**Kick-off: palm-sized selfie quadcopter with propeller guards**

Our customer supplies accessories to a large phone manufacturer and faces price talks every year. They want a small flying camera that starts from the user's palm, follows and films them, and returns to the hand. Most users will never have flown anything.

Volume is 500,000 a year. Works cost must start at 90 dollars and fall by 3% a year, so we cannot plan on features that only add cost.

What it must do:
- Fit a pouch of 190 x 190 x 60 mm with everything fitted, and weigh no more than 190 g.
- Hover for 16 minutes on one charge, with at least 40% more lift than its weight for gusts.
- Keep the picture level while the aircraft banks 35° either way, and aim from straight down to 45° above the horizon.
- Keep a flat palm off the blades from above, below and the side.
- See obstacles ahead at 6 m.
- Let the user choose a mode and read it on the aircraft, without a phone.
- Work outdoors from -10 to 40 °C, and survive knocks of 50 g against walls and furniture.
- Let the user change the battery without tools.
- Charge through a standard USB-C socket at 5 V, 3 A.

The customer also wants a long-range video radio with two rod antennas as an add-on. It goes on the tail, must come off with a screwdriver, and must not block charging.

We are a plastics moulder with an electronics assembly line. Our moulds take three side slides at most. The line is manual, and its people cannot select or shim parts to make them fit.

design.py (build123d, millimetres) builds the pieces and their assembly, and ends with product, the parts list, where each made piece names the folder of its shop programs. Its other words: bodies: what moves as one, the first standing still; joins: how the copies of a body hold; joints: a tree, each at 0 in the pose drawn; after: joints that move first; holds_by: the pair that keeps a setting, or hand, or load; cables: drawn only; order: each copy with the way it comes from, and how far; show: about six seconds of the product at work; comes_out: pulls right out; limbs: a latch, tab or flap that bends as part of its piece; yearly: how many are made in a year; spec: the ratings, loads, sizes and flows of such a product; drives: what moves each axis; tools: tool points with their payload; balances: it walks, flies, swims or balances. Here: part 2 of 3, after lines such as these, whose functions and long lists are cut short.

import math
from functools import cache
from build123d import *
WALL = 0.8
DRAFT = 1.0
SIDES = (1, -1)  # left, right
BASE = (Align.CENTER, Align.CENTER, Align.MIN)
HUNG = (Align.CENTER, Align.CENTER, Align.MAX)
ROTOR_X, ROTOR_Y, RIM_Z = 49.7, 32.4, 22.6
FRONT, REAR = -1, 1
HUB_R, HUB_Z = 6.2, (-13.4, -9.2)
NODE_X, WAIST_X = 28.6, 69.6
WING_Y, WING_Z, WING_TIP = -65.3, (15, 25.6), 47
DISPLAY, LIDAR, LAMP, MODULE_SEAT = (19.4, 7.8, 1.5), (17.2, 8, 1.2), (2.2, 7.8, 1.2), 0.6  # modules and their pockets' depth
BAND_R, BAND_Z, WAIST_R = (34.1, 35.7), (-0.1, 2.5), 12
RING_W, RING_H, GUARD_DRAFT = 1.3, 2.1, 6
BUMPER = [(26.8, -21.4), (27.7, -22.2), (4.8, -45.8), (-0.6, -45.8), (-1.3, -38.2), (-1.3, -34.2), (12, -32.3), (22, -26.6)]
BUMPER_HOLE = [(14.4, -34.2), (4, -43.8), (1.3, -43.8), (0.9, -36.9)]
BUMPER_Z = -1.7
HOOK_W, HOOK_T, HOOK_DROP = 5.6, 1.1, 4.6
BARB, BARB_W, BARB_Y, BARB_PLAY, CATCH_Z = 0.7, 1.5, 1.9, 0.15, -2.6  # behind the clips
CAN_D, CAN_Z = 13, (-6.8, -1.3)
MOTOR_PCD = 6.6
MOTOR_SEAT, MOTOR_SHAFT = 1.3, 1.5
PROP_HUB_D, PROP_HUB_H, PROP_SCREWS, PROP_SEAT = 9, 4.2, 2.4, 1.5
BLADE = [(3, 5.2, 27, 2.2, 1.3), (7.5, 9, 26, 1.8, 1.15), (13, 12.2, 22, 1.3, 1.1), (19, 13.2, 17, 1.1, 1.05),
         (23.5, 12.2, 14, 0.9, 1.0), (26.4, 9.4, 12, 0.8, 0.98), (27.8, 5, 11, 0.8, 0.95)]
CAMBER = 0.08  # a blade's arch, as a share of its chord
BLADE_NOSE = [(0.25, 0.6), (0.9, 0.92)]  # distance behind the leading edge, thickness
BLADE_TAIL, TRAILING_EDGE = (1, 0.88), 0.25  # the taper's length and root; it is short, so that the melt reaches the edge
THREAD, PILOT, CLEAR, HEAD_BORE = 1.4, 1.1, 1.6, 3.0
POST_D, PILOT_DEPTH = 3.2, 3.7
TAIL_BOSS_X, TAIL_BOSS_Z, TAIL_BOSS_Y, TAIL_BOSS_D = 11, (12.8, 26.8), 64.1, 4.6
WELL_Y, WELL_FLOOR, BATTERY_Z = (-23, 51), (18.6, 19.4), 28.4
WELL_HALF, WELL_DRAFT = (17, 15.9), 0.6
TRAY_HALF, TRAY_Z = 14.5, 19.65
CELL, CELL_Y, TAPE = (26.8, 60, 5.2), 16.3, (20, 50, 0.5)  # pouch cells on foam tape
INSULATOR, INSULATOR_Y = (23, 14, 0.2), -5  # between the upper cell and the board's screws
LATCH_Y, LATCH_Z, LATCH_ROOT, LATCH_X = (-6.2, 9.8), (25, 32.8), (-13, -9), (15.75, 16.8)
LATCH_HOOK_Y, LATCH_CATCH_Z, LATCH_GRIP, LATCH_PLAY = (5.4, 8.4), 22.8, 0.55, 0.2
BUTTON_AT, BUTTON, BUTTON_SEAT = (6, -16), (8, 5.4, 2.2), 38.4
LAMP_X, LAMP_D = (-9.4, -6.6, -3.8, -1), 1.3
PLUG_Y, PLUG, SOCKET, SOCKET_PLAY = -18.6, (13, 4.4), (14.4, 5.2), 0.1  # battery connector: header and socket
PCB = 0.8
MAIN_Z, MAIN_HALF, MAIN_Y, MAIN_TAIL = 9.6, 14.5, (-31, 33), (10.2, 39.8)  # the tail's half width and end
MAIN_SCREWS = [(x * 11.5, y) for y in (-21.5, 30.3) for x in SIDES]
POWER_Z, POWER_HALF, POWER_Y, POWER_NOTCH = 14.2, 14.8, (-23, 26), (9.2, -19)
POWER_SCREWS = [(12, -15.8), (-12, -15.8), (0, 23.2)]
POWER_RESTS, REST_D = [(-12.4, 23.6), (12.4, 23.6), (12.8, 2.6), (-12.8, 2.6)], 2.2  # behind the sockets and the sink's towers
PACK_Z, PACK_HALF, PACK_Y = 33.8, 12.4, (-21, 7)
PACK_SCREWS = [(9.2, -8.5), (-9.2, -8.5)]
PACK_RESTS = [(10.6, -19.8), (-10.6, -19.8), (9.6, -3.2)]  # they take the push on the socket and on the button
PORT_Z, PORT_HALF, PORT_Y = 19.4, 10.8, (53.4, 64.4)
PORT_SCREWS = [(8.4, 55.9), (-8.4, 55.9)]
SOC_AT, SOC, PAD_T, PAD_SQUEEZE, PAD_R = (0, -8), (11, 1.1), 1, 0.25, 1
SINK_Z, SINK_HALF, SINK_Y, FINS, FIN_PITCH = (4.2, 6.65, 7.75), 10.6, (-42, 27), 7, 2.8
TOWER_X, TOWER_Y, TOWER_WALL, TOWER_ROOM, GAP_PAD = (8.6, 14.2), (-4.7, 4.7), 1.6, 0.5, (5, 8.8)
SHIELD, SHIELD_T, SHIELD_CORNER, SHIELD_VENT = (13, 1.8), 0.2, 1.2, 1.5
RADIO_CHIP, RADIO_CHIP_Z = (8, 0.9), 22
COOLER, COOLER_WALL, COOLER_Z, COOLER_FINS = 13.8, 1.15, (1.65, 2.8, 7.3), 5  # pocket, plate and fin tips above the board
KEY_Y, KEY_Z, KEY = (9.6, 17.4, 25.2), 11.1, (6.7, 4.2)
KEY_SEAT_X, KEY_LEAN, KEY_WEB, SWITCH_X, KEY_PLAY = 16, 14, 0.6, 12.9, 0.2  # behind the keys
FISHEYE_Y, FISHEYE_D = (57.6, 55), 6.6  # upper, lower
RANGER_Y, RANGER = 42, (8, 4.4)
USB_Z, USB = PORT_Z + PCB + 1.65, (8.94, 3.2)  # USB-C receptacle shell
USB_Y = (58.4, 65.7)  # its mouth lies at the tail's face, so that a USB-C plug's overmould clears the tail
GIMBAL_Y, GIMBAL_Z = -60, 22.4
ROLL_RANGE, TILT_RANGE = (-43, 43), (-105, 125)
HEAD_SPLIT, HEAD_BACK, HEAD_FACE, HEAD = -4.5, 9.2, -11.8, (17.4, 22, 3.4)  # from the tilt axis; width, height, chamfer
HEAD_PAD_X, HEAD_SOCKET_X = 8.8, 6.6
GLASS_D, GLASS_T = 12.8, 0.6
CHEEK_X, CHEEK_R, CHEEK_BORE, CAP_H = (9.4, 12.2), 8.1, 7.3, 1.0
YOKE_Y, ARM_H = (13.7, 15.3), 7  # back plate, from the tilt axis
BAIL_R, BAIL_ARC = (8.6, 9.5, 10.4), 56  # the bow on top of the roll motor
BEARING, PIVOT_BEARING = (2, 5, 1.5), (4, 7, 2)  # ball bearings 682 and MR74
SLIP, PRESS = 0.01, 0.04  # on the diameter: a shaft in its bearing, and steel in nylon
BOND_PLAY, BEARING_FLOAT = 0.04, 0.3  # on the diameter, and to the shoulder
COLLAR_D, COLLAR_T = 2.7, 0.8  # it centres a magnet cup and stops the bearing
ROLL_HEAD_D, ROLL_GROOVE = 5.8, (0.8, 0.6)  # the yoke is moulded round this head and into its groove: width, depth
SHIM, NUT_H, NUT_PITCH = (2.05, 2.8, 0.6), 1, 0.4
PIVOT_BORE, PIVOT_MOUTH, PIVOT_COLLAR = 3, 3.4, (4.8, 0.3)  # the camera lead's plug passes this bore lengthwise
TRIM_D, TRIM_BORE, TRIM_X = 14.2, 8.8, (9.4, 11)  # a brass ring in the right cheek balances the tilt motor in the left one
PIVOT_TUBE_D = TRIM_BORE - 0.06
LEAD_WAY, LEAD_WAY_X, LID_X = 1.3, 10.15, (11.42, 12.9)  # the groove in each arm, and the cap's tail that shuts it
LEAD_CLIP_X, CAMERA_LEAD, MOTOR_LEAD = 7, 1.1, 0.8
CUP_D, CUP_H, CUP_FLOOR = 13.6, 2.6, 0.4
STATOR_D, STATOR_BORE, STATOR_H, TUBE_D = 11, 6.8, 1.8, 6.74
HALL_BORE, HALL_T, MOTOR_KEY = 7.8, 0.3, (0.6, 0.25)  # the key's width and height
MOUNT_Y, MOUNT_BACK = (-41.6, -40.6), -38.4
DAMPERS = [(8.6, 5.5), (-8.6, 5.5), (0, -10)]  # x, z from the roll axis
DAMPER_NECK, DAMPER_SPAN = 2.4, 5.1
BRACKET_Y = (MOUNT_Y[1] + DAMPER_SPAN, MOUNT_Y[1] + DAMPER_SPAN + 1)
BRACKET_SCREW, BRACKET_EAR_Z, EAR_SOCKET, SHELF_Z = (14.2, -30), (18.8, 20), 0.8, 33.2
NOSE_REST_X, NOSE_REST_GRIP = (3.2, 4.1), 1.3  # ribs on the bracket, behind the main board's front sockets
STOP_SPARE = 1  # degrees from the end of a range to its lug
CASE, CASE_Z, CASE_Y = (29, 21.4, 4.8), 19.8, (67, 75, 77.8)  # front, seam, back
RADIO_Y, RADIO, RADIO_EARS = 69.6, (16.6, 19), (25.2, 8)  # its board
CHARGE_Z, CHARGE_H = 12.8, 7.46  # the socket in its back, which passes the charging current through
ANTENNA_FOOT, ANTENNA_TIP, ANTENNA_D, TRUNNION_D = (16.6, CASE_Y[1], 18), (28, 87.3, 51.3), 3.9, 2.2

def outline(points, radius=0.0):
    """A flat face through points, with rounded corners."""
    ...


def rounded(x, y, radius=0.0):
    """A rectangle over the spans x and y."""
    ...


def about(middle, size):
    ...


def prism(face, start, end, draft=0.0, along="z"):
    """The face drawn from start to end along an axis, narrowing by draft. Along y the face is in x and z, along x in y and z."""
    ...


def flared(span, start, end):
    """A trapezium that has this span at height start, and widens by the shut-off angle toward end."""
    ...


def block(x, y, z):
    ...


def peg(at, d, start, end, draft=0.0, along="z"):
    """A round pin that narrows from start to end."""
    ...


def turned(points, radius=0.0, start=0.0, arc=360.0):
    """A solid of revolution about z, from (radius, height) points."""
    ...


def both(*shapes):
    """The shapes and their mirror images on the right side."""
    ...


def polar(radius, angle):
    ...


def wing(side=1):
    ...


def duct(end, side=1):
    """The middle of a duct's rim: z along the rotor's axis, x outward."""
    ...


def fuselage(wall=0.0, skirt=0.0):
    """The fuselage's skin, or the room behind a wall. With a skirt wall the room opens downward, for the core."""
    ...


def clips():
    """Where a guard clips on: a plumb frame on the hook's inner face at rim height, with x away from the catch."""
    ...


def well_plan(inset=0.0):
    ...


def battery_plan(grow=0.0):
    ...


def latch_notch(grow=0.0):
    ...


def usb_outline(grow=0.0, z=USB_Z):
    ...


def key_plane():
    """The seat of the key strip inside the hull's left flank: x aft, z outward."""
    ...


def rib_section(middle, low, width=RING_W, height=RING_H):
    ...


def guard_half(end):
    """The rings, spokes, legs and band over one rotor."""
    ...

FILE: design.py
def hook():
    """A clip of the guard: a tab with a barb on each side of the leg, where the mould can reach them."""
    with BuildPart() as part:
        add(prism(outline([(0, BAND_Z[1] + 0.15), (HOOK_T + 0.2, BAND_Z[1] + 0.15), (HOOK_T + 0.5, 0.9), (HOOK_T + 0.5, -0.3),
                           (HOOK_T - 0.2, -HOOK_DROP), (0, -HOOK_DROP)]), -HOOK_W, HOOK_W, along="y"))
        add(prism(outline([(-HOOK_W / 2 - 0.2, 0), (-HOOK_W / 2, -HOOK_DROP - 0.1), (HOOK_W / 2, -HOOK_DROP - 0.1), (HOOK_W / 2 + 0.2, 0),
                           (HOOK_W / 2, 3), (-HOOK_W / 2, 3)]), -2, 3, along="x"), mode=Mode.INTERSECT)
        for side in SIDES:
            add(prism(outline([(0.3, CATCH_Z - BARB_PLAY), (-BARB, CATCH_Z - BARB_PLAY), (-BARB, CATCH_Z - 0.6), (0, -HOOK_DROP + 0.2),
                               (0.3, -HOOK_DROP + 0.2)]), *about(side * BARB_Y, BARB_W), along="y"))
    return part.part


def brow():
    """The guard's strip over a pod, from the bumper to the front spoke."""
    with BuildSketch() as plan:
        Polygon((2, -33.4), (2, -36.9), (-19.6, -36.4), (-19.6, -30.6), (-17.2, -28.6), (-15.2, -30.4), (-7, -33.2), align=None)
        fillet(plan.vertices().filter_by(lambda v: v.X < -19), 1.2)
    return plan.face()


def pod_clearance(grow=0.0):
    return prism(rounded((10, WING_TIP + 0.7 + grow), (-72, -54)), 10, WING_Z[1] + 0.1 + grow, 2)


@cache
def make_left_guard():
    front = duct(FRONT)
    with BuildPart() as guard:
        add([guard_half(FRONT), guard_half(REAR)])
        # pierced bumper, and the brow that lies over the pod
        with BuildSketch(mode=Mode.PRIVATE) as plan:
            Polygon(*BUMPER, align=None)
            fillet(plan.vertices().group_by(Axis.Y)[0], 2)
        bumper = prism(plan.face(), BUMPER_Z, BAND_Z[1] + 0.1, 4) - prism(outline(BUMPER_HOLE, 0.5), BAND_Z[1] + 0.2, BUMPER_Z - 0.1, 4)
        add((bumper - prism(rounded((-3, -0.85), (-37.3, -33)), BUMPER_Z - 0.1, 0.3, 5)).moved(front))
        for x, y in ((4.6, -39.2), (8.4, -37.2)):
            add(prism(rounded((-0.62, 0.62), (-4.2, 4.2) if x < 6 else (-2.6, 2.6)), BUMPER_Z + 0.1, BAND_Z[1] - 0.9,
                      4).moved(front * Pos(x, y) * Rot(0, 0, 40)))
        add(prism(brow(), 0.2, BAND_Z[1] + 0.2, GUARD_DRAFT).moved(front))
        # tie bar between the rotors, and the node where the inner legs land
        add(prism(outline(rib_section(0, 0.1, 1.5)), NODE_X - 1.5 - ROTOR_X, WAIST_X + 2.2 - ROTOR_X, along="x").moved(wing()))
        add(prism(rounded((30.4 - ROTOR_X, 34.4 - ROTOR_X), (-3.4, 3.4), 1.2), 0.25, 2.6, GUARD_DRAFT).moved(wing()))
        # notches through the band, by which the mould reaches the barbs
        add([block((-BARB - 0.8, -0.02), about(side * (BARB_Y + 0.05), BARB_W + 0.6), (-1, 3.2)).moved(clip) for clip in clips()[:3]
             for side in SIDES], mode=Mode.SUBTRACT)
        add([hook().moved(clip) for clip in clips()])
        add(pod_clearance(), mode=Mode.SUBTRACT)
    return guard.part


def make_right_guard():
    with BuildPart() as guard:
        add(make_left_guard().mirror(Plane.YZ))
    return guard.part


def blade_line(row, hand, share):
    """A point on a blade's camber line, from the trailing edge (-0.5) to the leading edge (0.5)."""
    radius, chord, pitch, height, _ = row
    y, z = polar(chord * share, pitch)
    return Vector(radius, hand * y, height + z + CAMBER * chord * (0.6 - 4 * share ** 2))


def aerofoil(row, hand):
    """A round nose, two arched faces that are thickest at 38% of the chord, and a tail that tapers to a fine edge."""
    _, chord, _, _, thickest = row

    def skin(behind, thickness):
        return [blade_line(row, hand, 0.5 - behind / chord) + Vector(0, 0, way * thickness / 2) for way in SIDES]

    nose_round, tip = skin(*BLADE_NOSE[0]), blade_line(row, hand, 0.5)
    upper, lower = zip(skin(*BLADE_NOSE[1]), skin(0.38 * chord, thickest), skin(chord - BLADE_TAIL[0], BLADE_TAIL[1]), skin(chord, TRAILING_EDGE))
    return Wire([Edge.make_spline([lower[0], nose_round[1], tip, nose_round[0], upper[0]]), Edge.make_three_point_arc(*upper[:3]),
                 *Wire.make_polygon([*upper[2:], *lower[:1:-1]], close=False).edges(), Edge.make_three_point_arc(*lower[2::-1])])


def propeller(hand):
    """Three cambered, twisted blades on a hub with two screw seats. hand 1 turns anticlockwise seen from above."""
    blade = Solid.make_loft([aerofoil(row, hand) for row in BLADE])
    with BuildPart() as prop:
        Cone(PROP_HUB_D / 2, PROP_HUB_D / 2 - 0.06, PROP_HUB_H, rotation=(0, 0, 60), align=BASE)
        fillet(prop.faces().sort_by(Axis.Z)[-1].edges(), 0.3)
        with PolarLocations(0, 3):
            add(blade)
        for side in SIDES:
            at = (0, side * PROP_SCREWS)
            add([peg(at, 2.7, PROP_HUB_H, PROP_SEAT, DRAFT), peg(at, 1.5, 0, PROP_HUB_H)], mode=Mode.SUBTRACT)
        Cylinder(MOTOR_SHAFT / 2 + 0.02, 1.3, align=BASE, mode=Mode.SUBTRACT)
    return prop.part


def make_ccw_propeller():
    return propeller(1)


def make_cw_propeller():
    return propeller(-1)


KEY_NOSE = 2.1  # from the middle of an EVQP7A to the tip of its plunger


def make_keypad():
    """Three keys on one web, each with a nub that stands just off its switch."""
    seat = key_plane().location
    with BuildPart() as keys:
        for y in KEY_Y:
            add(prism(rounded(about(y, KEY[0]), about(KEY_Z - 0.3, KEY[1]), 0.8), 13, 19, along="x"))
        add(prism(rounded((-20, 20), (-8, 8)), -0.3, 1.75).moved(seat), mode=Mode.INTERSECT)
        add(prism(rounded(about(0, 25.6), (-3, 2.8), 1), -KEY_WEB, 0).moved(seat))
        add([peg((y, MAIN_Z + PCB + 0.7), 1.8, KEY_SEAT_X - 0.1, SWITCH_X + KEY_NOSE + KEY_PLAY, 10, "x") for y in KEY_Y])
    return keys.part


# ---------------------------------------------------------------- battery

def button_outline(grow=0.0):
    return rounded(about(BUTTON_AT[0], BUTTON[0] + 2 * grow), about(BUTTON_AT[1], BUTTON[1] + 2 * grow), BUTTON[2] + grow)


def cover_room():
    """The cover's hollow, less the button's seat and the board's posts."""
    with BuildPart() as room:
        add(fuselage(WALL))
        add(prism(well_plan(0.25 + WALL), BATTERY_Z - 1, 45, WELL_DRAFT), mode=Mode.INTERSECT)
        add(prism(rounded((-11, 11.2), about(BUTTON_AT[1], 8), 1), 42, BUTTON_SEAT, 5), mode=Mode.SUBTRACT)
        add([peg(at, POST_D + 0.3, 42, PACK_Z + PCB, DRAFT) for at in PACK_SCREWS], mode=Mode.SUBTRACT)
        add([peg(at, REST_D + 0.25, 42, PACK_Z + PCB, DRAFT) for at in PACK_RESTS], mode=Mode.SUBTRACT)
    return room.part


def make_battery_cover():
    with BuildPart() as cover:
        add(fuselage())
        add(prism(battery_plan(-0.03), BATTERY_Z, 45, WELL_DRAFT), mode=Mode.INTERSECT)
        add(cover_room(), mode=Mode.SUBTRACT)
        add(both(prism(latch_notch(), 14.4, 20, along="x")), mode=Mode.SUBTRACT)
        add(prism(button_outline(0.15), BUTTON_SEAT - 1, 45), mode=Mode.SUBTRACT)
        add([peg((x, BUTTON_AT[1]), LAMP_D + 0.25, BUTTON_SEAT - 1, 45) for x in LAMP_X], mode=Mode.SUBTRACT)
        add([peg(at, PILOT, PACK_Z, PACK_Z + PCB + PILOT_DEPTH) for at in PACK_SCREWS], mode=Mode.SUBTRACT)
    return cover.part


def tray_plan(inset=0.0):
    with BuildSketch() as plan:
        add(rounded((inset - TRAY_HALF, TRAY_HALF - inset), (WELL_Y[0] + 0.7 + inset, WELL_Y[1] - 0.7 - inset)))
        fillet(plan.vertices().group_by(Axis.Y)[-1], 5.2 - inset)
        fillet(plan.vertices().group_by(Axis.Y)[0], 2 - inset)
    return plan.face()


TENON_Y, TENON_Z = about(sum(LATCH_ROOT) / 2, 2), 24.4  # locates a latch on the tray


def tenon_notch():
    """The notch in the tray's wall that takes a latch's tenon."""
    return flared((TENON_Y[0] - 0.1, TENON_Y[1] + 0.1), TENON_Z, BATTERY_Z + 0.1)


def make_battery_tray():
    """The cells' tub, which hangs in the well."""
    with BuildPart() as tray:
        add(prism(tray_plan(), BATTERY_Z, TRAY_Z, WELL_DRAFT))
        add(prism(well_plan(0.25), BATTERY_Z, BATTERY_Z - WALL))
        add(prism(tray_plan(WALL), BATTERY_Z, TRAY_Z + WALL, WELL_DRAFT), mode=Mode.SUBTRACT)
        add(both(block((TRAY_HALF + 0.05, 20), (LATCH_Y[0] - 0.3, LATCH_Y[1] + 0.3), (BATTERY_Z - 2, BATTERY_Z + 1)),
                 prism(tenon_notch(), TRAY_HALF - 2, 20, along="x")), mode=Mode.SUBTRACT)
        # tongues that locate the cover, and the pocket that locates the socket and keeps it from the cells
        tongue = prism(well_plan(0.35 + WALL), BATTERY_Z, BATTERY_Z + 0.8, 5) - prism(well_plan(1.1 + WALL), BATTERY_Z, BATTERY_Z + 1)
        add(tongue & block((-20, 20), (LATCH_Y[1] + 2, 32), (BATTERY_Z, BATTERY_Z + 1)))
        pocket = [size + 2 * SOCKET_PLAY for size in SOCKET]
        add(prism(rounded(about(0, pocket[0] + 1.7), (WELL_Y[0] + 1.1, PLUG_Y + pocket[1] / 2 + 0.85), 0.3), TRAY_Z + 0.5, BATTERY_Z - 3,
                  WELL_DRAFT))
        add(prism(rounded(about(0, pocket[0] + 0.1), about(PLUG_Y, pocket[1] + 0.1)), BATTERY_Z - 3, TRAY_Z + WALL, WELL_DRAFT), mode=Mode.SUBTRACT)
        add(prism(rounded(about(0, PLUG[0] - 1), about(PLUG_Y, PLUG[1] - 1), 0.5), TRAY_Z - 1, TRAY_Z + 2), mode=Mode.SUBTRACT)
    return tray.part


def make_left_latch():
    """A spring leaf with a ribbed finger pad, and a hook whose ramp leads it into the well."""
    inner, outer = LATCH_X
    low, high = TRAY_Z + 0.9, BATTERY_Z - WALL - 0.3
    foot, top = (18.3, LATCH_Z[0]), (16.7, LATCH_Z[1])
    with BuildPart() as latch:
        add(prism(latch_notch(-0.3), inner, 20, along="x"))
        add(prism(outline([(inner, foot[1]), foot, (foot[0] - 0.2, foot[1] + 3), top, (inner, top[1])]), -10, 12, along="y"),
            mode=Mode.INTERSECT)
        for k in range(5):
            z = LATCH_Z[0] + 2.3 + k
            x = foot[0] - 0.2 + (top[0] - foot[0] + 0.2) * max(z - foot[1] - 3, 0) / (top[1] - foot[1] - 3)
            add(prism(rounded(about(sum(LATCH_Y) / 2, 11 - 0.7 * k), about(z, 0.6), 0.25), x - 0.4, x + 0.3, along="x"))
        add(prism(rounded((LATCH_ROOT[0], LATCH_HOOK_Y[1] + 1.5), (low, high), 1), inner, outer, along="x"))
        add(prism(rounded(LATCH_ROOT, (low + 1, high - 1), 0.5), outer - 0.5, TRAY_HALF - 0.03, along="x"))
        add(prism(flared(TENON_Y, TENON_Z + 0.05, high - 1.2), inner, TRAY_HALF - WALL + 0.1, along="x"))
        tip, catch = WELL_HALF[0] + LATCH_GRIP, LATCH_CATCH_Z - LATCH_PLAY
        add(prism(outline([(inner + 0.5, catch), (tip, catch), (tip, catch - 0.5), (outer, low + 0.1), (inner + 0.5, low + 0.1)]),
                  *LATCH_HOOK_Y, along="y"))
    return latch.part


def make_right_latch():
    with BuildPart() as latch:
        add(make_left_latch().mirror(Plane.YZ))
    return latch.part


BUTTON_SWITCH, BUTTON_TRAVEL, PLUNGER_D, PLUNGER_H = (4.7, 3.5, 1.7), 0.7, 2.2, 1.4  # EVQP2
PLUNGER_Z = PACK_Z + PCB + 1.1


def make_battery_button():
    flange = BUTTON_SEAT
    with BuildPart() as button:
        add(prism(button_outline(), flange, 45, 2))
        add(fuselage(), mode=Mode.INTERSECT)
        add(prism(button_outline(0.7), flange, flange - 0.7))
        add(peg(BUTTON_AT, 2, flange - 0.7, PLUNGER_Z + PLUNGER_H, 3))
    return button.part


def make_light_guide():
    y = BUTTON_AT[1]
    with BuildPart() as guide:
        add([peg((x, y), LAMP_D, BUTTON_SEAT - 0.5, 45) for x in LAMP_X])
        add(fuselage(), mode=Mode.INTERSECT)
        add(prism(rounded((LAMP_X[0] - 1.2, LAMP_X[-1] + 1.2), about(y, 2.4), 0.8), BUTTON_SEAT, BUTTON_SEAT - 1.1))
        add([peg((x, y), 1.6, BUTTON_SEAT - 1, PACK_Z + PCB + 1.2, 3) for x in LAMP_X])
    return guide.part


# ---------------------------------------------------------------- boards and cooling

def board(plan, holes=()):
    with BuildPart() as part:
        with BuildSketch():
            add(plan)
            for hole in holes:
                with Locations(hole):
                    Circle(CLEAR / 2, mode=Mode.SUBTRACT)
        extrude(amount=PCB)
    return part.part


def make_main_board():
    """Notched for the sink's towers; its tail carries the sockets that are plugged after the sink is on."""
    (front, rear), (tail, end), neck, notch = MAIN_Y, MAIN_TAIL, TOWER_X[0] - TOWER_ROOM, TOWER_Y[1] + TOWER_ROOM
    side = [(MAIN_HALF, front), (MAIN_HALF, -notch), (neck, -notch), (neck, notch), (MAIN_HALF, notch), (MAIN_HALF, rear), (tail, rear),
            (tail, end)]
    return board(outline(side + [(-x, y) for x, y in side[::-1]], 1.2), MAIN_SCREWS)


def make_power_board():
    (front, rear), (x, y) = POWER_Y, POWER_NOTCH
    side = [(x, front), (x, y), (POWER_HALF, y), (POWER_HALF, rear)]
    return board(outline(side + [(-x, y) for x, y in side[::-1]], 1), POWER_SCREWS)


def make_battery_board():
    return board(rounded((-PACK_HALF, PACK_HALF), PACK_Y, 1.5), PACK_SCREWS)


def make_port_board():
    front, rear = PORT_Y
    side = [(PORT_HALF, front), (PORT_HALF, rear - 4.6), (5.6, rear)]
    return board(outline(side + [(-x, y) for x, y in side[::-1]], 1), PORT_SCREWS)


def make_radio_board():
    (x, y), (ear_x, ear_y) = ([size / 2 for size in sizes] for sizes in (RADIO, RADIO_EARS))
    side = [(x, -y), (x, -ear_y), (ear_x, -ear_y), (ear_x, ear_y), (x, ear_y), (x, y)]
    return board(outline(side + [(-u, v) for u, v in side[::-1]], 1))


SINK_SEAT_Z, TOWER_TOP = 6.5, POWER_Z - PAD_T + PAD_SQUEEZE


def tower_core():
    return prism(rounded((TOWER_X[0] + TOWER_WALL, TOWER_X[1] - TOWER_WALL), (TOWER_Y[0] + TOWER_WALL, TOWER_Y[1] - TOWER_WALL), 0.8),
                 SINK_Z[1], TOWER_TOP - TOWER_WALL, 4)


def make_heat_sink():
    tips, under, top = SINK_Z
    with BuildPart() as sink:
        with BuildSketch(Plane.XY.offset(under)):
            add(rounded((-SINK_HALF, SINK_HALF), SINK_Y, 2))
        extrude(amount=top - under, taper=3)
        add(both(prism(rounded((SINK_HALF - 2, SINK_HALF + 2), (SINK_Y[1] - 5, MAIN_SCREWS[-1][1]), 1), under, top, 3)))
        for k in range(FINS):
            x = (k - (FINS - 1) / 2) * FIN_PITCH
            add(prism(rounded(about(x, 1.3), (SINK_Y[0] + 1.5, SINK_Y[1] - 1), 0.5), under, tips, 2.5))
        add(prism(rounded(*(about(middle, SOC[0] + 2.6) for middle in SOC_AT), 2.2), top - 0.1, top + 0.4, 5))
        add(prism(rounded(*(about(middle, SOC[0] + 0.3) for middle in SOC_AT), 1.1), top + 0.4, top, 5), mode=Mode.SUBTRACT)
        add(both(prism(rounded(TOWER_X, TOWER_Y, 1.2), under, TOWER_TOP, 2)))
        add(both(tower_core()), mode=Mode.SUBTRACT)
        for at in MAIN_SCREWS:
            add([peg(at, 4.2, under, MAIN_Z, 3), peg(at, 4.2, under, SINK_SEAT_Z, 3)])
        with Locations(*[(*at, MAIN_Z) for at in MAIN_SCREWS]):
            Hole(CLEAR / 2)
    return sink.part


def make_radio_cooler():
    """It shields the transceiver's radio, and its fins take the heat out through the lid."""
    pocket, plate, tips = COOLER_Z
    with BuildPart() as cooler:
        with BuildSketch():
            RectangleRounded(COOLER, COOLER, 1.6)
        extrude(amount=plate, taper=1.5)
        with BuildSketch():
            RectangleRounded(COOLER - 2 * COOLER_WALL, COOLER - 2 * COOLER_WALL, 0.6)
        extrude(amount=pocket, taper=3, mode=Mode.SUBTRACT)
        with BuildSketch(Plane.XY.offset(plate)):
            with GridLocations(FIN_PITCH, 0, COOLER_FINS, 1):
                RectangleRounded(1.35, COOLER - 1.6, 0.5)
        extrude(amount=tips - plate, taper=2.5)
    return cooler.part


def make_cell_tape():
    """Adhesive foam, which lets the cells swell and the tray shrink."""
    with BuildPart() as tape:
        with BuildSketch():
            RectangleRounded(*TAPE[:2], PAD_R)
        extrude(amount=TAPE[2])
    return tape.part


def make_cell_insulator():
    with BuildPart() as film:
        with BuildSketch():
            RectangleRounded(*INSULATOR[:2], PAD_R)
        extrude(amount=INSULATOR[2])
    return film.part


def make_thermal_pad():
    with BuildPart() as pad:
        with BuildSketch():
            RectangleRounded(SOC[0], SOC[0], PAD_R)
        extrude(amount=PAD_T)  # free; the chip squeezes it by a quarter
    return pad.part

def make_gap_pad():
    """Adhesive on the side of the sink."""
    with BuildPart() as pad:
        with BuildSketch():
            RectangleRounded(*GAP_PAD, PAD_R)
        extrude(amount=PAD_T)  # free; the power board squeezes it by a quarter
    return pad.part


def make_shield():
    """A can of four folded skirts, open at the corners, with a pilot hole that vents it in reflow."""
    size, height = SHIELD
    bend, flat = 2 * SHIELD_T, size - 4 * SHIELD_T
    with BuildPart() as can:
        with BuildSketch(Plane.XY.offset(height - SHIELD_T)):
            Rectangle(flat, flat)
            Circle(SHIELD_VENT / 2, mode=Mode.SUBTRACT)
        extrude(amount=SHIELD_T)
        for k in range(4):
            with BuildSketch(Plane.XZ.rotated((0, 0, 90 * k))):
                with Locations((flat / 2, height - bend)):
                    Circle(bend)
                    Circle(SHIELD_T, mode=Mode.SUBTRACT)
                    Rectangle(bend, bend, align=(Align.MIN, Align.MIN), mode=Mode.INTERSECT)
                with Locations((size / 2, 0)):
                    Rectangle(SHIELD_T, height - bend, align=(Align.MAX, Align.MIN))
            extrude(amount=flat / 2 - SHIELD_CORNER, both=True)
    return can.part


# ---------------------------------------------------------------- gimbal; head and yoke are drawn about the crossing of the axes

def head_section(y, width, height, chamfer, radius, wall):
    """An octagon with rounded corners."""
    x, z, cut = width / 2 - wall, height / 2 - wall, chamfer - 0.6 * wall
    side = [(x - cut, -z), (x, cut - z), (x, z - cut), (x - cut, z)]
    return (Plane.XZ.offset(-y) * outline(side + [(-u, v) for u, v in side[::-1]], radius - wall)).outer_wire()


def head_front(wall=0.0):
    width, height, chamfer = HEAD
    rows = [(HEAD_SPLIT + 0.01 * bool(wall), width, height, chamfer, 1.6), (-8.2, width - 0.3, height - 1.9, chamfer + 0.15, 2.6),
            (HEAD_FACE + 2.2 * wall, width - 1, 16.6 + 2 * wall, chamfer + 0.3, 4.6)]
    return Solid.make_loft([head_section(*row, wall) for row in rows])


def head_rear(wall=0.0):
    width, height, chamfer = HEAD
    rows = [(HEAD_SPLIT - 0.01 * bool(wall), width, height, chamfer, 1.6), (2.4, width - 0.25, height - 1.2, chamfer - 0.2, 1.6),
            (HEAD_BACK - wall, width - 0.6, 16.2 + wall, chamfer - 1, 1.6)]
    return Solid.make_loft([head_section(*row, wall) for row in rows])


GLASS_Y = HEAD_FACE + 0.5


def make_head_front():
    with BuildPart() as shell:
        add(head_front())
        fillet(shell.faces().sort_by(Axis.Y)[0].edges(), 0.4)
        add(head_front(WALL), mode=Mode.SUBTRACT)
        add(prism(rounded(about(0, 14.4), about(0, 14.6), 5.2), HEAD_FACE, GLASS_Y - 0.1, 35, "y"), mode=Mode.SUBTRACT)
        add([peg((0, 0), GLASS_D + 0.1, HEAD_FACE, GLASS_Y + GLASS_T, along="y"),
             peg((0, 0), GLASS_D - 1.6, HEAD_FACE, HEAD_SPLIT, along="y")], mode=Mode.SUBTRACT)
        for side in SIDES:
            add(prism(outline([(-8, side * 9.2), (-8, side * 9.6), (HEAD_SPLIT - 0.2, side * 10.4), (HEAD_SPLIT - 0.2, side * 10.05),
                               (HEAD_SPLIT + 1, side * 10.05), (HEAD_SPLIT + 1, side * 9.3)]), -2.5, 2.5, along="x"))
    return shell.part


DRIVE_PEG = (4.2, 1.2)  # radius and diameter of the peg that turns with a magnet cup
STOP_R, STOP_ARC, STOP_DEPTH = (3.65, PIVOT_TUBE_D / 2), 30, 1  # the tilt stop's lug
HEAD_PAD_R = 5.6


def tilt_stop_groove(end):
    """The arc in the head's right side in which the pivot cap's lug runs."""
    spare, floor = STOP_ARC / 2 + STOP_SPARE, STOP_DEPTH + 0.2 - HEAD_PAD_X
    groove = turned([(STOP_R[0] - 0.2, -end), (STOP_R[1] + 0.2, -end), (STOP_R[1] + 0.2, floor), (STOP_R[0] - 0.2, floor)],
                    start=-TILT_RANGE[1] - spare, arc=TILT_RANGE[1] - TILT_RANGE[0] + 2 * spare)
    return groove.moved(Plane.YZ.location)


def shaft_socket(side, end):
    """The hole in the head that the tilt shaft (left) or the pivot shaft (right) is pressed into."""
    return peg((0, 0), (BEARING if side > 0 else PIVOT_BEARING)[0] - SLIP - PRESS, side * (HEAD_SOCKET_X - 0.3), side * end, along="x")


def make_head_rear():
    with BuildPart() as shell:
        add(head_rear())
        fillet(shell.faces().sort_by(Axis.Y)[-1].edges(), 0.6)
        add(head_rear(WALL) - both(prism(rounded((HEAD_SOCKET_X, 9), about(0, 2 * HEAD_PAD_R - 0.4)), HEAD_BACK, HEAD_SPLIT - 0.1, WELL_DRAFT, "y")),
            mode=Mode.SUBTRACT)
        add(both(prism(rounded((HEAD_SPLIT, HEAD_PAD_R), about(0, 2 * HEAD_PAD_R), 1.5), HEAD_PAD_X - 0.7, HEAD_PAD_X, along="x")))
        add(peg((DRIVE_PEG[0], 0), DRIVE_PEG[1], HEAD_PAD_X, HEAD_PAD_X + CUP_FLOOR, along="x"))
        add([tilt_stop_groove(10), *(shaft_socket(side, 12) for side in SIDES)], mode=Mode.SUBTRACT)
    return shell.part


def yoke_gap(grow=0.0):
    half, plate = CHEEK_X[0] + grow, YOKE_Y[0] + grow
    with BuildSketch() as plan:
        Polygon((-half - 0.1, -10), (half + 0.1, -10), (half - 0.13, plate), (0.13 - half, plate), align=None)
        fillet(plan.vertices().group_by(Axis.Y)[-1], 2)
    return prism(plan.face(), -11, 11)


def chin_relief(grow=0.0):
    """Room in the yoke's plate for the head's chin at full tilt."""
    return block(about(0, 14 + 2 * grow), (YOKE_Y[0] - 1, YOKE_Y[0] + 0.45 + grow), (-10, grow - ROLL_HEAD_D / 2 - 0.9))


def cheek_bore(end):
    """The bore of the left cheek, with the notch that clocks its cap."""
    return peg((0, 0), 2 * CHEEK_BORE, CHEEK_X[0] - 0.5, end, along="x") + block((CHEEK_X[1] - 0.5, end), (-0.8, 0.8), (-CHEEK_R - 0.5, 0))


def lead_way(end):
    """The groove in the left arm: from the cheek's bore it turns down and opens under the arm."""
    radius = ARM_H / 2 + 0.3
    with BuildSketch() as groove:
        with Locations((CHEEK_BORE, -radius)):
            Circle(radius + LEAD_WAY / 2)
            Circle(radius - LEAD_WAY / 2, mode=Mode.SUBTRACT)
            Rectangle(6, 6, align=(Align.MIN, Align.MIN), mode=Mode.INTERSECT)
        add([rounded((CHEEK_BORE - 1, CHEEK_BORE), about(0, LEAD_WAY)), rounded(about(CHEEK_BORE + radius, LEAD_WAY), (-radius - 0.5, -radius))])
    return prism(groove.face(), LEAD_WAY_X, end, along="x")


ROLL_LUG_R, ROLL_LUG_ARC, SKIRT = (8.3, 9.6), 12, (7.2, 8, 1.9)
AFT = Plane((0, 0, 0), x_dir=(0, 0, -1), z_dir=(0, 1, 0)).location  # z aft along the roll axis, x down


def sector(radii, heights, middle, arc):
    return turned([(radii[0], heights[0]), (radii[1], heights[0]), (radii[1], heights[1]), (radii[0], heights[1])], start=middle - arc / 2, arc=arc)


def make_yoke():
    """It is moulded over the roll shaft's head."""
    plate, back = YOKE_Y
    with BuildPart() as yoke:
        add(prism(rounded(about(0, 23), about(0, ARM_H + 0.6), 0.6), 0, back, DRAFT, "y"))
        add(prism(rounded((-13, 13), (-20, back + 0.01), 5.6), -10, 10), mode=Mode.INTERSECT)
        add(both(peg((0, 0), 2 * CHEEK_R, CHEEK_X[0] - 0.5, CHEEK_X[1], along="x")))
        add(turned([(0, plate), (SKIRT[1] + 0.1, plate), (SKIRT[1], back + SKIRT[2]), (SKIRT[0], back + SKIRT[2]), (SKIRT[0] - 0.05, back),
                    (0, back)]).moved(AFT))
        add(sector((SKIRT[1] - 0.3, ROLL_LUG_R[1]), (back, back + SKIRT[2]), 0, ROLL_LUG_ARC).moved(AFT))
        add((sector((SKIRT[1] - 0.3, BAIL_R[2]), YOKE_Y, 180, BAIL_ARC) - sector(BAIL_R[:2], YOKE_Y, 180, BAIL_ARC - 12)).moved(AFT))
        add(peg((0, DRIVE_PEG[0]), DRIVE_PEG[1], back, back + CUP_FLOOR, along="y"))
        add(yoke_gap(), mode=Mode.SUBTRACT)
        add(chin_relief(), mode=Mode.SUBTRACT)
        add(both(cheek_bore(14), lead_way(14)), mode=Mode.SUBTRACT)
        add(make_roll_shaft().moved(AFT * Pos(0, 0, plate)), mode=Mode.SUBTRACT)
    return yoke.part


BEARING_X, PIVOT_X = HEAD_PAD_X + COLLAR_T, HEAD_PAD_X + PIVOT_COLLAR[1]
CAP_INSIDE, CAP_FLOOR = CHEEK_X[1] - 0.3, CHEEK_X[1] + 0.2


def bearing_tube(outside, bearing, start):
    """Radius and height, from a tube's mouth down its lead-in and seat to the shoulder under the bearing's outer ring."""
    seat, shoulder = (bearing[1] - PRESS) / 2, start + bearing[2]
    return [(outside / 2, start), (seat + 0.15, start), (seat, start + 0.3), (seat, shoulder), (seat - 0.45, shoulder)]


def motor_seat(start, end):
    """Round a bearing tube: the shoulder that stops a stator and centres its Hall ring, and the key that clocks both."""
    (width, height), shoulder = MOTOR_KEY, start - 0.1 + STATOR_H
    return [ring(TUBE_D - 0.4, HALL_BORE - 0.06, shoulder, end), block((TUBE_D / 2 - 0.2, TUBE_D / 2 + height), about(0, width), (start + 0.4, end)),
            block((TUBE_D / 2, HALL_BORE / 2 + height), about(0, width), (shoulder, end))]


def cap(inside, aft):
    """A cheek's cap about the tilt axis (z): a pilot, a key, and a tail along x that shuts the groove in the yoke's arm."""
    seat = CHEEK_X[1]
    with BuildPart() as part:
        add(turned([(0, seat + CAP_H), (CHEEK_R - 2.2, seat + CAP_H), (CHEEK_R, seat + 0.35), (CHEEK_R, seat), (CHEEK_BORE - 0.04, seat),
                    (CHEEK_BORE - 0.1, CAP_INSIDE), *inside, (inside[-1][0], CAP_FLOOR), (0, CAP_FLOOR)]))
        add(block((-0.7, 0.7), (-CHEEK_R + 0.1, -CHEEK_BORE + 0.3), (seat - 0.4, seat + 0.1)))
        add(prism(rounded((aft * 6.4, aft * 12.2), (-3.4, 1.4), 0.8), *LID_X) - peg((0, 0), 2 * CHEEK_R + 0.15, LID_X[0] - 1, seat + 0.05))
        add(prism(outline([(aft * 5.2, -0.7), (aft * CHEEK_R, -0.7), (aft * CHEEK_R, 0.7), (aft * 6.4, 2.4), (aft * 4.6, 2.4)]), CAP_INSIDE - 0.1,
                  CAP_FLOOR - 0.05), mode=Mode.SUBTRACT)
    return part.part


def make_motor_cap():
    with BuildPart() as part:
        add(cap([(TUBE_D / 2, CAP_INSIDE), *bearing_tube(TUBE_D, BEARING, BEARING_X)], 1))
        add(motor_seat(BEARING_X, CAP_INSIDE + 0.1))
    return part.part


def make_pivot_cap():
    """The camera's lead is laid through the gap in its tube, and makes half a turn in the room behind the trim ring."""
    tube = PIVOT_TUBE_D / 2
    with BuildPart() as part:
        add(cap([(6.3, CAP_INSIDE), (6.1, CAP_FLOOR), (tube + 0.25, CAP_FLOOR), (tube + 0.25, TRIM_X[1]), (tube, TRIM_X[1]),
                 *bearing_tube(PIVOT_TUBE_D, PIVOT_BEARING, PIVOT_X)], -1))
        add(sector(STOP_R, (HEAD_PAD_X - STOP_DEPTH, PIVOT_X), 180, STOP_ARC))
        add(sector((2, tube + 0.5), (PIVOT_X - 1, CAP_FLOOR), 5, 70), mode=Mode.SUBTRACT)
    return part.part


def make_trim_ring():
    with BuildPart() as weight:
        with BuildSketch():
            Circle(TRIM_D / 2)
            Circle(TRIM_BORE / 2, mode=Mode.SUBTRACT)
        extrude(amount=TRIM_X[1] - TRIM_X[0])
    return weight.part


ROLL_BEARING_Y = (GIMBAL_Y + YOKE_Y[1] + COLLAR_T, MOUNT_BACK - BEARING[2])
SHAFT_X, LEAD_IN = HEAD_SOCKET_X + 0.1, (0.1, 0.3)  # where the two tilt shafts start; radial and axial lead-in
# Tilt and pivot shaft: diameter, length, and the collar's diameter, start and thickness
TILT_SHAFT = (BEARING[0] - SLIP, BEARING_X + BEARING[2] - SHAFT_X, COLLAR_D, HEAD_PAD_X - SHAFT_X, COLLAR_T)
PIVOT_SHAFT = (PIVOT_BEARING[0] - SLIP, PIVOT_X + PIVOT_BEARING[2] - 0.1 - SHAFT_X, PIVOT_COLLAR[0], HEAD_PAD_X - SHAFT_X, PIVOT_COLLAR[1])
# Roll shaft, from its head's face: the head's back, and the tip of the M2 thread
ROLL_SHAFT = (YOKE_Y[1] - YOKE_Y[0], MOUNT_BACK + SHIM[2] + NUT_H + 0.5 - GIMBAL_Y - YOKE_Y[0])
ROLL_THREAD, ROLL_CHAMFER, RELIEF = 1.6, 0.25, (1.4, 0.8)  # the thread's length and chamfer; its relief's diameter and width


def stub(d, length, collar_d, collar, collar_t):
    """A short shaft that is pressed into the head up to its collar."""
    with BuildPart() as part:
        with BuildSketch(Plane.XZ):
            seat, tip = d / 2, d / 2 - LEAD_IN[0]
            Polygon((0, 0), (tip, 0), (seat, LEAD_IN[1]), (seat, length - LEAD_IN[1]), (tip, length), (0, length), align=None)
        revolve()
        with Locations((0, 0, collar)):
            Cylinder(collar_d / 2, collar_t, align=BASE)
    return part.part


def make_tilt_shaft():
    return stub(*TILT_SHAFT)


def make_pivot_shaft():
    """Hollow for the camera's lead, and tumbled so that no edge chafes it."""
    with BuildPart() as part:
        add(stub(*PIVOT_SHAFT))
        with Locations((0, 0, PIVOT_SHAFT[1])):
            CounterSinkHole(PIVOT_BORE / 2, PIVOT_MOUTH / 2, counter_sink_angle=90)
    return part.part


def make_roll_shaft():
    """A grooved head for the yoke, a collar, the seat of both bearings, and a thread for the nut that clamps their inner rings."""
    (head, tip), seat = ROLL_SHAFT, (BEARING[0] - SLIP) / 2
    with BuildPart() as part:
        with BuildSketch(Plane.XZ):
            Polygon((0, 0), (ROLL_HEAD_D / 2, 0), (ROLL_HEAD_D / 2, head), (COLLAR_D / 2, head), (COLLAR_D / 2, head + COLLAR_T),
                    (seat, head + COLLAR_T), (seat, tip - ROLL_CHAMFER), (seat - ROLL_CHAMFER, tip), (0, tip), align=None)
            add([rounded((ROLL_HEAD_D / 2 - ROLL_GROOVE[1], ROLL_HEAD_D), about(head / 2, ROLL_GROOVE[0])),
                 rounded((RELIEF[0] / 2, 2), (tip - ROLL_THREAD - RELIEF[1], tip - ROLL_THREAD))], mode=Mode.SUBTRACT)
        revolve()
    return part.part


def make_gimbal_mount():
    """Drawn about the roll axis. It carries the roll stator and both bearings, and two lugs stop the yoke."""
    front, back = MOUNT_Y
    first, second = ROLL_BEARING_Y[0], ROLL_BEARING_Y[1] - BEARING_FLOAT
    seat, rear_seat = (BEARING[1] - PRESS) / 2, (BEARING[1] + BOND_PLAY) / 2
    stop = ROLL_RANGE[1] + STOP_SPARE + ROLL_LUG_ARC / 2
    side = [(2.2, -12.8), (10, -5.6), (11.4, 3), (11.4, 8.2)]
    with BuildPart() as mount:
        add(prism(outline(side + [(-x, z) for x, z in side[::-1]], 2.4), front, back, along="y"))
        add(turned([(0, first), (TUBE_D / 2, first), (TUBE_D / 2, front + 0.1), (TUBE_D / 2 + 0.4, front + 0.1),
                    (TUBE_D / 2 + 0.3, MOUNT_BACK), (0, MOUNT_BACK)]).moved(AFT))
        add([solid.moved(AFT) for solid in motor_seat(first, front + 0.2)])
        add([sector(ROLL_LUG_R, (front - 2.4, back - 0.2), way * (stop + 7), 14).moved(AFT) for way in SIDES])
        add(turned([(0, first), *bearing_tube(0, BEARING, first)[1:], (seat - 0.45, second), (rear_seat, second),
                    (rear_seat, MOUNT_BACK - 0.3), (rear_seat + 0.15, MOUNT_BACK), (0, MOUNT_BACK)]).moved(AFT), mode=Mode.SUBTRACT)
        add([peg(at, DAMPER_NECK, front - 1, back + 1, along="y") for at in DAMPERS], mode=Mode.SUBTRACT)
        add(prism(rounded(about(0, 1.2), (4.6, 10), 0.4), front - 1, back + 1, along="y"), mode=Mode.SUBTRACT)
    return mount.part


def make_damper():
    """A silicone bobbin with a neck for each plate."""
    neck, plate, end = DAMPER_NECK / 2, MOUNT_Y[1] - MOUNT_Y[0], DAMPER_SPAN / 2
    with BuildPart() as damper:
        with BuildSketch(Plane.XZ):
            with BuildLine():
                ThreePointArc((1.9, -end), (2.3, 0), (1.9, end))
                for way in SIDES:
                    Polyline(*[(r, way * z) for r, z in ((1.9, end), (neck, end), (neck, end + plate), (1.7, end + plate),
                                                         (1.2, end + plate + 0.8), (0, end + plate + 0.8))])
                Line((0, -end - plate - 0.8), (0, end + plate + 0.8))
            make_face()
        revolve()
    return damper.part


def ear_hole(end):
    """The socket that takes a post of the frame, open toward the flank, and the screw's hole."""
    (x, y), (low, seat) = BRACKET_SCREW, BRACKET_EAR_Z
    socket = prism(rounded((x - POST_D / 2 - 0.05, x + 5), about(y, POST_D + 0.1), POST_D / 2), seat, end)
    return socket + peg((x, y), CLEAR, low - 0.5, seat + 0.1)


def make_gimbal_bracket():
    """The bulkhead that the gimbal hangs on, with the shelf for the satellite antenna and a clip for each slack loop."""
    front, back = BRACKET_Y
    (x, y), top = BRACKET_SCREW, BRACKET_EAR_Z[1] + EAR_SOCKET
    side = [(LEAD_CLIP_X + 1.8, 8.3), (LEAD_CLIP_X + 1.8, 13), (16.2, 17.6), (16.2, 21.5), (12, SHELF_Z + 0.4)]
    shelf = rounded((-8, 8), (SHELF_Z - 1.1, SHELF_Z + 0.03))
    with BuildPart() as bracket:
        add(prism(outline(side + [(-u, z) for u, z in side[::-1]], 1), front, back, along="y"))
        add(block((-8, 8), (front - 1, back + 1), (SHELF_Z, SHELF_Z + 1)), mode=Mode.SUBTRACT)
        add([prism(shelf, back - 0.5, front - 6.5, WELL_DRAFT, "y"), prism(shelf, back - 0.5, back + 8, WELL_DRAFT, "y")])
        ear = prism(rounded((x - 3, x + 2), (BRACKET_EAR_Z[0], top)), back, y + 2.6, along="y")
        gusset = prism(outline([(back, top), (y + 2.6, top), (back, top + 5)]), x - 3, x - 2.1, along="x")
        add(both(ear + gusset - ear_hole(top + 1)))
        tip, foot = MAIN_Y[0] + NOSE_REST_GRIP, MAIN_Z + PCB
        add(both(prism(outline([(back, foot), (tip, foot), (tip, foot + 1.2), (back, foot + 5)]), *NOSE_REST_X, along="x")))
        add([peg((u, GIMBAL_Z + z), DAMPER_NECK, front - 1, back + 1, along="y") for u, z in DAMPERS], mode=Mode.SUBTRACT)
        add(prism(rounded((-5.5, 5.5), (16, 25), 1.5), front - 1, back + 1, along="y"), mode=Mode.SUBTRACT)
        add([prism(rounded(about(way * LEAD_CLIP_X, d), (7, 9.6), 0.35), front - 1, back + 1, along="y")
             for way, d in zip(SIDES, (MOTOR_LEAD, CAMERA_LEAD))], mode=Mode.SUBTRACT)
    return bracket.part


# ---------------------------------------------------------------- transceiver

def case_outline(inset=0.0):
    return rounded(about(0, CASE[0] - 2 * inset), about(CASE_Z, CASE[1] - 2 * inset), CASE[2] - inset)


TAIL_SCREWS = [(side * TAIL_BOSS_X, z) for z in TAIL_BOSS_Z for side in SIDES]
TAIL_SEAT_Y = TAIL_BOSS_Y + 1


def antenna_neck(grow=0.0):
    """Square, so that the rod keeps its slant."""
    return rounded(*(about(middle, TRUNNION_D + 2 * grow) for middle in ANTENNA_FOOT[1:]), 0.3)


def case_half(end):
    """A shell from the seam to one end, with half of each antenna's socket."""
    seam, way = CASE_Y[1], math.copysign(1, end - CASE_Y[1])
    with BuildPart() as half:
        add(prism(case_outline(), seam, end, 1.5, "y"))
        fillet(half.faces().sort_by(Axis.Y)[-1 if way > 0 else 0].edges(), 1.4)
        with BuildPart(mode=Mode.SUBTRACT) as room:
            add(prism(case_outline(WALL), seam, end - way * WALL, 1.5, "y"))
            fillet(room.faces().sort_by(Axis.Y)[-1 if way > 0 else 0].edges(), 0.6)
        add(prism(antenna_neck(0.05), -20, 20, along="x"), mode=Mode.SUBTRACT)
    return half.part


def make_transceiver_case():
    inside = CASE_Y[0] + WALL
    with BuildPart() as case:
        add(case_half(CASE_Y[0]))
        add([peg(at, TAIL_BOSS_D + 0.2, inside - 0.2, TAIL_BOSS_Y, 2, "y") for at in TAIL_SCREWS])
        add([peg(at, HEAD_BORE + 0.1, inside + 0.5, TAIL_SEAT_Y, DRAFT, "y") for at in TAIL_SCREWS], mode=Mode.SUBTRACT)
        add([peg(at, CLEAR, TAIL_BOSS_Y - 1, inside, along="y") for at in TAIL_SCREWS], mode=Mode.SUBTRACT)
        add(both(prism(rounded((RADIO[0] / 2 - 1.3, RADIO[0] / 2 - 0.3), about(CASE_Z, 16)), inside - 0.2, RADIO_Y, DRAFT, "y")))
        add(prism(usb_outline(-0.2), CASE_Y[0] - 1, inside + 1, along="y"), mode=Mode.SUBTRACT)
    return case.part


def make_transceiver_lid():
    with BuildPart() as lid:
        add(case_half(CASE_Y[2]))
        for side in SIDES:
            rim = CASE_Z + side * (CASE[1] / 2 - WALL)
            add(prism(outline([(CASE_Y[2] - 0.5, rim - side * 0.8), (CASE_Y[2] - 0.5, rim + side * 0.1),
                               (CASE_Y[1] + 0.1, rim + side * 0.1), (CASE_Y[1] + 0.1, rim - side * 0.1),
                               (CASE_Y[1] - 0.8, rim - side * 0.15), (CASE_Y[1] - 0.8, rim - side * 0.8)]), -6, 6, along="x"))
        add([peg(at, HEAD_BORE, CASE_Y[1], CASE_Y[2] + 1, along="y") for at in TAIL_SCREWS], mode=Mode.SUBTRACT)
        # the opening for the cooler's fins, and a collar that braces the charging socket's mouth
        add(prism(usb_outline(0.9, CHARGE_Z), CASE_Y[2] - 0.5, CASE_Y[1] + 0.6, DRAFT, "y"))
        add(prism(rounded(about(0, COOLER - 0.6), about(RADIO_CHIP_Z, COOLER - 1), 0.6), CASE_Y[2] + 0.1, CASE_Y[2] - WALL - 0.1, 3, "y"),
            mode=Mode.SUBTRACT)
        add(prism(usb_outline(0.14, CHARGE_Z), CASE_Y[1], CASE_Y[2] + 0.1, DRAFT, "y"), mode=Mode.SUBTRACT)
    return lid.part


# ---------------------------------------------------------------- bought parts, modelled simply

def ring(inside, outside, low, high):
    return turned([(inside / 2, low), (outside / 2, low), (outside / 2, high), (inside / 2, high)])


def wound_stator(bore_d, outside, low, high):
    """Nine teeth with their coils."""
    with BuildPart() as stator:
        add(ring(bore_d, outside, low + 0.35, high - 0.35))
        with PolarLocations(0, 9, 20):
            add(block((bore_d / 2 + 0.5, outside), (-0.2, 0.2), (low, high)), mode=Mode.SUBTRACT)
        with PolarLocations(0, 9):
            add(prism(rounded((-0.85, 0.85), (low, high), 0.3), bore_d / 2 + 0.3, outside / 2 - 0.45, along="x"))
    return stator.part


def magnets(inside, outside, low, high):
    return [turned([(inside / 2, low), (outside / 2, low), (outside / 2, high), (inside / 2, high)], start=30 * k + 3, arc=24)
            for k in range(12)]


MOTOR_HOLES = [polar(MOTOR_PCD / 2, 60 + 120 * k) for k in range(3)]
PROP_HOLES = [(0, side * PROP_SCREWS) for side in SIDES]
BELL_TOP = 1.7


def make_motor_stator():
    """Foot, bearing tube and wound stack; the two ball bearings are drawn as part of the tube."""
    foot = HUB_Z[1]
    with BuildPart() as motor:
        add(turned([(0.8, foot + 0.3), (2, foot + 0.3), (2, foot), (5.3, foot), (6.2, foot + 1.5), (6.2, CAN_Z[0] - 0.3),
                    (2.4, CAN_Z[0] - 0.3), (2.4, CAN_Z[1] - BELL_TOP - 0.1),
                    (0.8, CAN_Z[1] - BELL_TOP - 0.1), (0.8, -5), (1.7, -5), (1.7, -7), (0.8, -7)]))
        add(wound_stator(4.4, 10.6, CAN_Z[0] + 0.1, CAN_Z[1] - BELL_TOP - 0.2))
        add([peg(at, THREAD, foot, CAN_Z[0] - 0.2) for at in MOTOR_HOLES], mode=Mode.SUBTRACT)
    return motor.part


def make_motor_bell():
    """Steel can with twelve magnets, the shaft and its clip."""
    low, top = CAN_Z
    with BuildPart() as bell:
        add(turned([(0, top + 1.1), (MOTOR_SHAFT / 2, top + 1.1), (MOTOR_SHAFT / 2, top), (CAN_D / 2 - 1, top), (CAN_D / 2, top - 0.9),
                    (CAN_D / 2, low), (CAN_D / 2 - 0.4, low),
                    (CAN_D / 2 - 0.4, top - BELL_TOP), (MOTOR_SHAFT / 2, top - BELL_TOP), (MOTOR_SHAFT / 2, HUB_Z[1] + 0.25),
                    (1.4, HUB_Z[1] + 0.25), (1.4, HUB_Z[1] - 0.1), (0, HUB_Z[1] - 0.1)]))
        add(magnets(10.9, CAN_D - 0.6, low + 0.3, top - BELL_TOP - 0.3))
        add([peg(at, THREAD, top - BELL_TOP - 0.1, top) for at in PROP_HOLES], mode=Mode.SUBTRACT)
    return bell.part


def make_machine_screw():
    with BuildPart() as screw:
        Cylinder(THREAD / 2, 3, align=HUNG)
        Cylinder(1.2, 0.6, align=BASE)
        with Locations(Pos(0, 0, 0.6), Pos(0, 0, 0.6) * Rot(0, 0, 90)):
            Box(1.4, 0.35, 0.4, align=HUNG, mode=Mode.SUBTRACT)
    return screw.part


def tapping_screw(length):
    with BuildPart() as screw:
        add(turned([(0, -length), (0.15, -length), (THREAD / 2, 1.12 - length), (THREAD / 2, 0), (1.35, 0), (1.35, 0.65), (0.95, 1.15),
                    (0, 1.15)]))
        with Locations(Pos(0, 0, 1.15), Pos(0, 0, 1.15) * Rot(0, 0, 90)):
            Box(1.4, 0.35, 0.6, align=HUNG, mode=Mode.SUBTRACT)
    return screw.part


def key_notch(bore_d):
    return block((0, bore_d / 2 + MOTOR_KEY[1] + 0.05), about(0, MOTOR_KEY[0] + 0.06), (-1, 3))


def make_gimbal_stator():
    with BuildPart() as stator:
        add([wound_stator(STATOR_BORE, STATOR_D, 0, STATOR_H), ring(STATOR_BORE, STATOR_BORE + 0.9, 0, STATOR_H)])
        add(key_notch(STATOR_BORE), mode=Mode.SUBTRACT)
    return stator.part


def make_hall_ring():
    with BuildPart() as encoder:
        add(ring(HALL_BORE, CUP_D - 0.4, 0, HALL_T))
        add(key_notch(HALL_BORE), mode=Mode.SUBTRACT)
    return encoder.part


def make_thin_nut():
    """ISO 4035 M2."""
    with BuildPart() as nut:
        with BuildSketch():
            RegularPolygon(2, 6, major_radius=False)
        extrude(amount=NUT_H)
        add(turned([(1, 0), (2, 0), (2.32, 0.2), (2.32, NUT_H - 0.2), (2, NUT_H), (1, NUT_H)]), mode=Mode.INTERSECT)
    return nut.part


def make_magnet_cup():
    pilot = COLLAR_D / 2 + 0.02
    with BuildPart() as cup:
        add(turned([(pilot, 0), (CUP_D / 2, 0), (CUP_D / 2, CUP_H), (CUP_D / 2 - 0.35, CUP_H), (CUP_D / 2 - 0.35, CUP_FLOOR),
                    (pilot, CUP_FLOOR)]))
        add(magnets(STATOR_D + 0.4, CUP_D - 0.5, CUP_FLOOR + 0.3, CUP_H))
        add(peg((DRIVE_PEG[0], 0), DRIVE_PEG[1] + 0.1, -1, CUP_FLOOR + 0.1), mode=Mode.SUBTRACT)
    return cup.part


def make_camera():
    """Sensor board with its gyro, lens holder and barrel, about the tilt axis."""
    with BuildPart() as camera:
        add(prism(rounded((-6, 6), (-6, 6), 1.6), HEAD_BACK - WALL, 3, along="y"))
        add(turned([(0, 3), (5.2, 3), (5.2, -3), (4.8, -3), (4.8, -9.6), (5.3, -9.6), (5.3, -10.5), (4.2, -10.5), (4.2, -10.1),
                    (3.2, -10.1), (3.2, -9.6), (2.2, -9.6), (1.4, -10.1), (0, -10.3)]).moved(AFT))
    return camera.part


def make_fisheye():
    """Sensor base below z = 0, barrel and domed front lens above."""
    with BuildPart() as eye:
        Box(8, 8, 2.2, align=HUNG)
        with BuildSketch(Plane.XZ):
            with BuildLine():
                Polyline((0, 4.9), (0, 0), (FISHEYE_D / 2, 0), (FISHEYE_D / 2, 3.9), (2.8, 3.9))
                RadiusArc((0, 4.9), (2.8, 3.9), 4.42)
            make_face()
        revolve()
    return eye.part


def make_ranger():
    with BuildPart() as ranger:
        Box(RANGER[0] + 3, RANGER[1] + 2, 1.6, align=BASE)
        add(prism(rounded(about(0, RANGER[0]), about(0, RANGER[1]), 1.55), 0, -WALL))
    return ranger.part


def make_lidar():
    """Emitter and receiver behind their apertures; the face lies on z = 0."""
    with BuildPart() as lidar:
        Box(*LIDAR, align=HUNG)
        add(block((-7.4, 4.6), (-3.2, 3.2), (-LIDAR[2], -4.4)))
        with Locations((-4, 0, 0), (4, 0, 0)):
            Cylinder(2.4, 0.5, align=BASE)
    return lidar.part


def make_cell():
    with BuildPart() as cell:
        Box(*CELL, align=BASE)
        fillet(cell.edges().filter_by(Axis.Y), 1.8)
    return cell.part


BLADES_X = (-4.5, -2.7, -0.9, 0.9, 2.7, 4.5)


def make_battery_header():
    """Six blades with pointed tips."""
    base = WELL_FLOOR[1] - 0.1 - POWER_Z - PCB
    with BuildPart() as header:
        Box(*PLUG, base, align=BASE)
        with Locations(*[(x, 0, base) for x in BLADES_X]):
            add([block(about(0, 0.5), about(0, 2.6), (0, 4.4)), prism(rounded(about(0, 0.5), about(0, 2.6)), 4.4, 5, 15)])
    return header.part


def make_battery_socket():
    """It hangs from the battery board. A funnel leads each blade into its sprung contact."""
    plan = rounded(about(0, SOCKET[0]), about(0, SOCKET[1]))
    with BuildPart() as socket:
        add([prism(plan, 0.6, PACK_Z - TRAY_Z - WALL), prism(plan, 0.6, 0, 30)])
        with Locations(*[(x, 0, 0) for x in BLADES_X]):
            Box(0.58, 3, 4.6, align=BASE, mode=Mode.SUBTRACT)
            add(prism(rounded(about(0, 1.5), about(0, 3.9)), 0, 0.8, 30), mode=Mode.SUBTRACT)
    return socket.part


def make_usb_socket():
    """USB-C receptacle: opening 8.34 x 2.56, tongue 6.69 x 0.7."""
    with BuildPart() as socket:
        add(prism(usb_outline(), *USB_Y, along="y"))
        add(prism(usb_outline(-0.31), USB_Y[0] + 1, USB_Y[1], along="y"), mode=Mode.SUBTRACT)
        add([block(about(0, 6.69), (USB_Y[0] + 0.5, USB_Y[1] - 1.5), about(USB_Z, 0.7)),
             block((-3.4, 3.4), (USB_Y[0], PORT_Y[1]), (PORT_Z + PCB, PORT_Z + PCB + 0.2))])
    return socket.part


def make_charging_socket():
    """Upright USB-C receptacle: opening 8.34 x 2.56, tongue 6.69 x 0.7."""
    foot = RADIO_Y + PCB
    with BuildPart() as socket:
        add(prism(usb_outline(0, CHARGE_Z), foot, foot + CHARGE_H, along="y"))
        add(prism(usb_outline(-0.31, CHARGE_Z), foot + 1.2, foot + CHARGE_H, along="y"), mode=Mode.SUBTRACT)
        add(block(about(0, 6.69), (foot + 0.5, foot + CHARGE_H - 1.5), about(CHARGE_Z, 0.7)))
    return socket.part


def make_usb_plug():
    """USB-C plug: shell 8.25 x 2.4."""
    with BuildPart() as plug:
        add(prism(usb_outline(-0.38), USB_Y[0] + 1.35, RADIO_Y, along="y"))
        add(block(about(0, 6.83), (USB_Y[0], USB_Y[1] - 1), about(USB_Z, 0.76)), mode=Mode.SUBTRACT)
    return plug.part


def make_side_switch():
    with BuildPart() as switch:
        Box(2.9, 3.5, 1.35, align=BASE)
        add(block((1, KEY_NOSE), (-0.85, 0.85), (0.2, 1.2)))
    return switch.part


def make_button_switch():
    with BuildPart() as switch:
        Box(*BUTTON_SWITCH, align=BASE)
        add(peg((0, 0), PLUNGER_D + 0.1, PLUNGER_Z - BUTTON_TRAVEL - PACK_Z - PCB, BUTTON_SWITCH[2]), mode=Mode.SUBTRACT)
    return switch.part


def make_gnss():
    with BuildPart() as gnss:
        Box(15, 15, 1.2, align=BASE)
        add(prism(rounded((-6.5, 6.5), (-6.5, 6.5), 1.5), 1.2, 4))
        add(peg((0, 0.8), 1.6, 4, 4.4))
    return gnss.part


def antenna(side):
    """A rod on a thinner stem, with a knuckle whose neck is captive between the case's halves."""
    foot, tip = (Vector(side * x, y, z) for x, y, z in (ANTENNA_FOOT, ANTENNA_TIP))
    length, axis = (tip - foot).length, Plane(foot, z_dir=tip - foot).location
    with BuildPart() as rod:
        add(turned([(0, -1.6), (1.3, -1.6), (1.3, 6.6), (1.6, 6.6), (1.6, 7.6), (1.2, 7.8), (1.2, 8.6), (ANTENNA_D / 2, 8.6),
                    (ANTENNA_D / 2, length - 0.6), (ANTENNA_D / 2 - 0.6, length), (0, length)]).moved(axis))
        add([prism(antenna_neck(grow), side * start, side * end, along="x")
             for grow, start, end in ((0, 12.6, ANTENNA_FOOT[0] - 0.6), (0.5, 12.6, 13.55), (0.5, 14.6, 15.4))])
    return rod.part


def slab(width, height, thickness):
    with BuildPart() as part:
        Box(width, height, thickness, align=BASE)
    return part.part
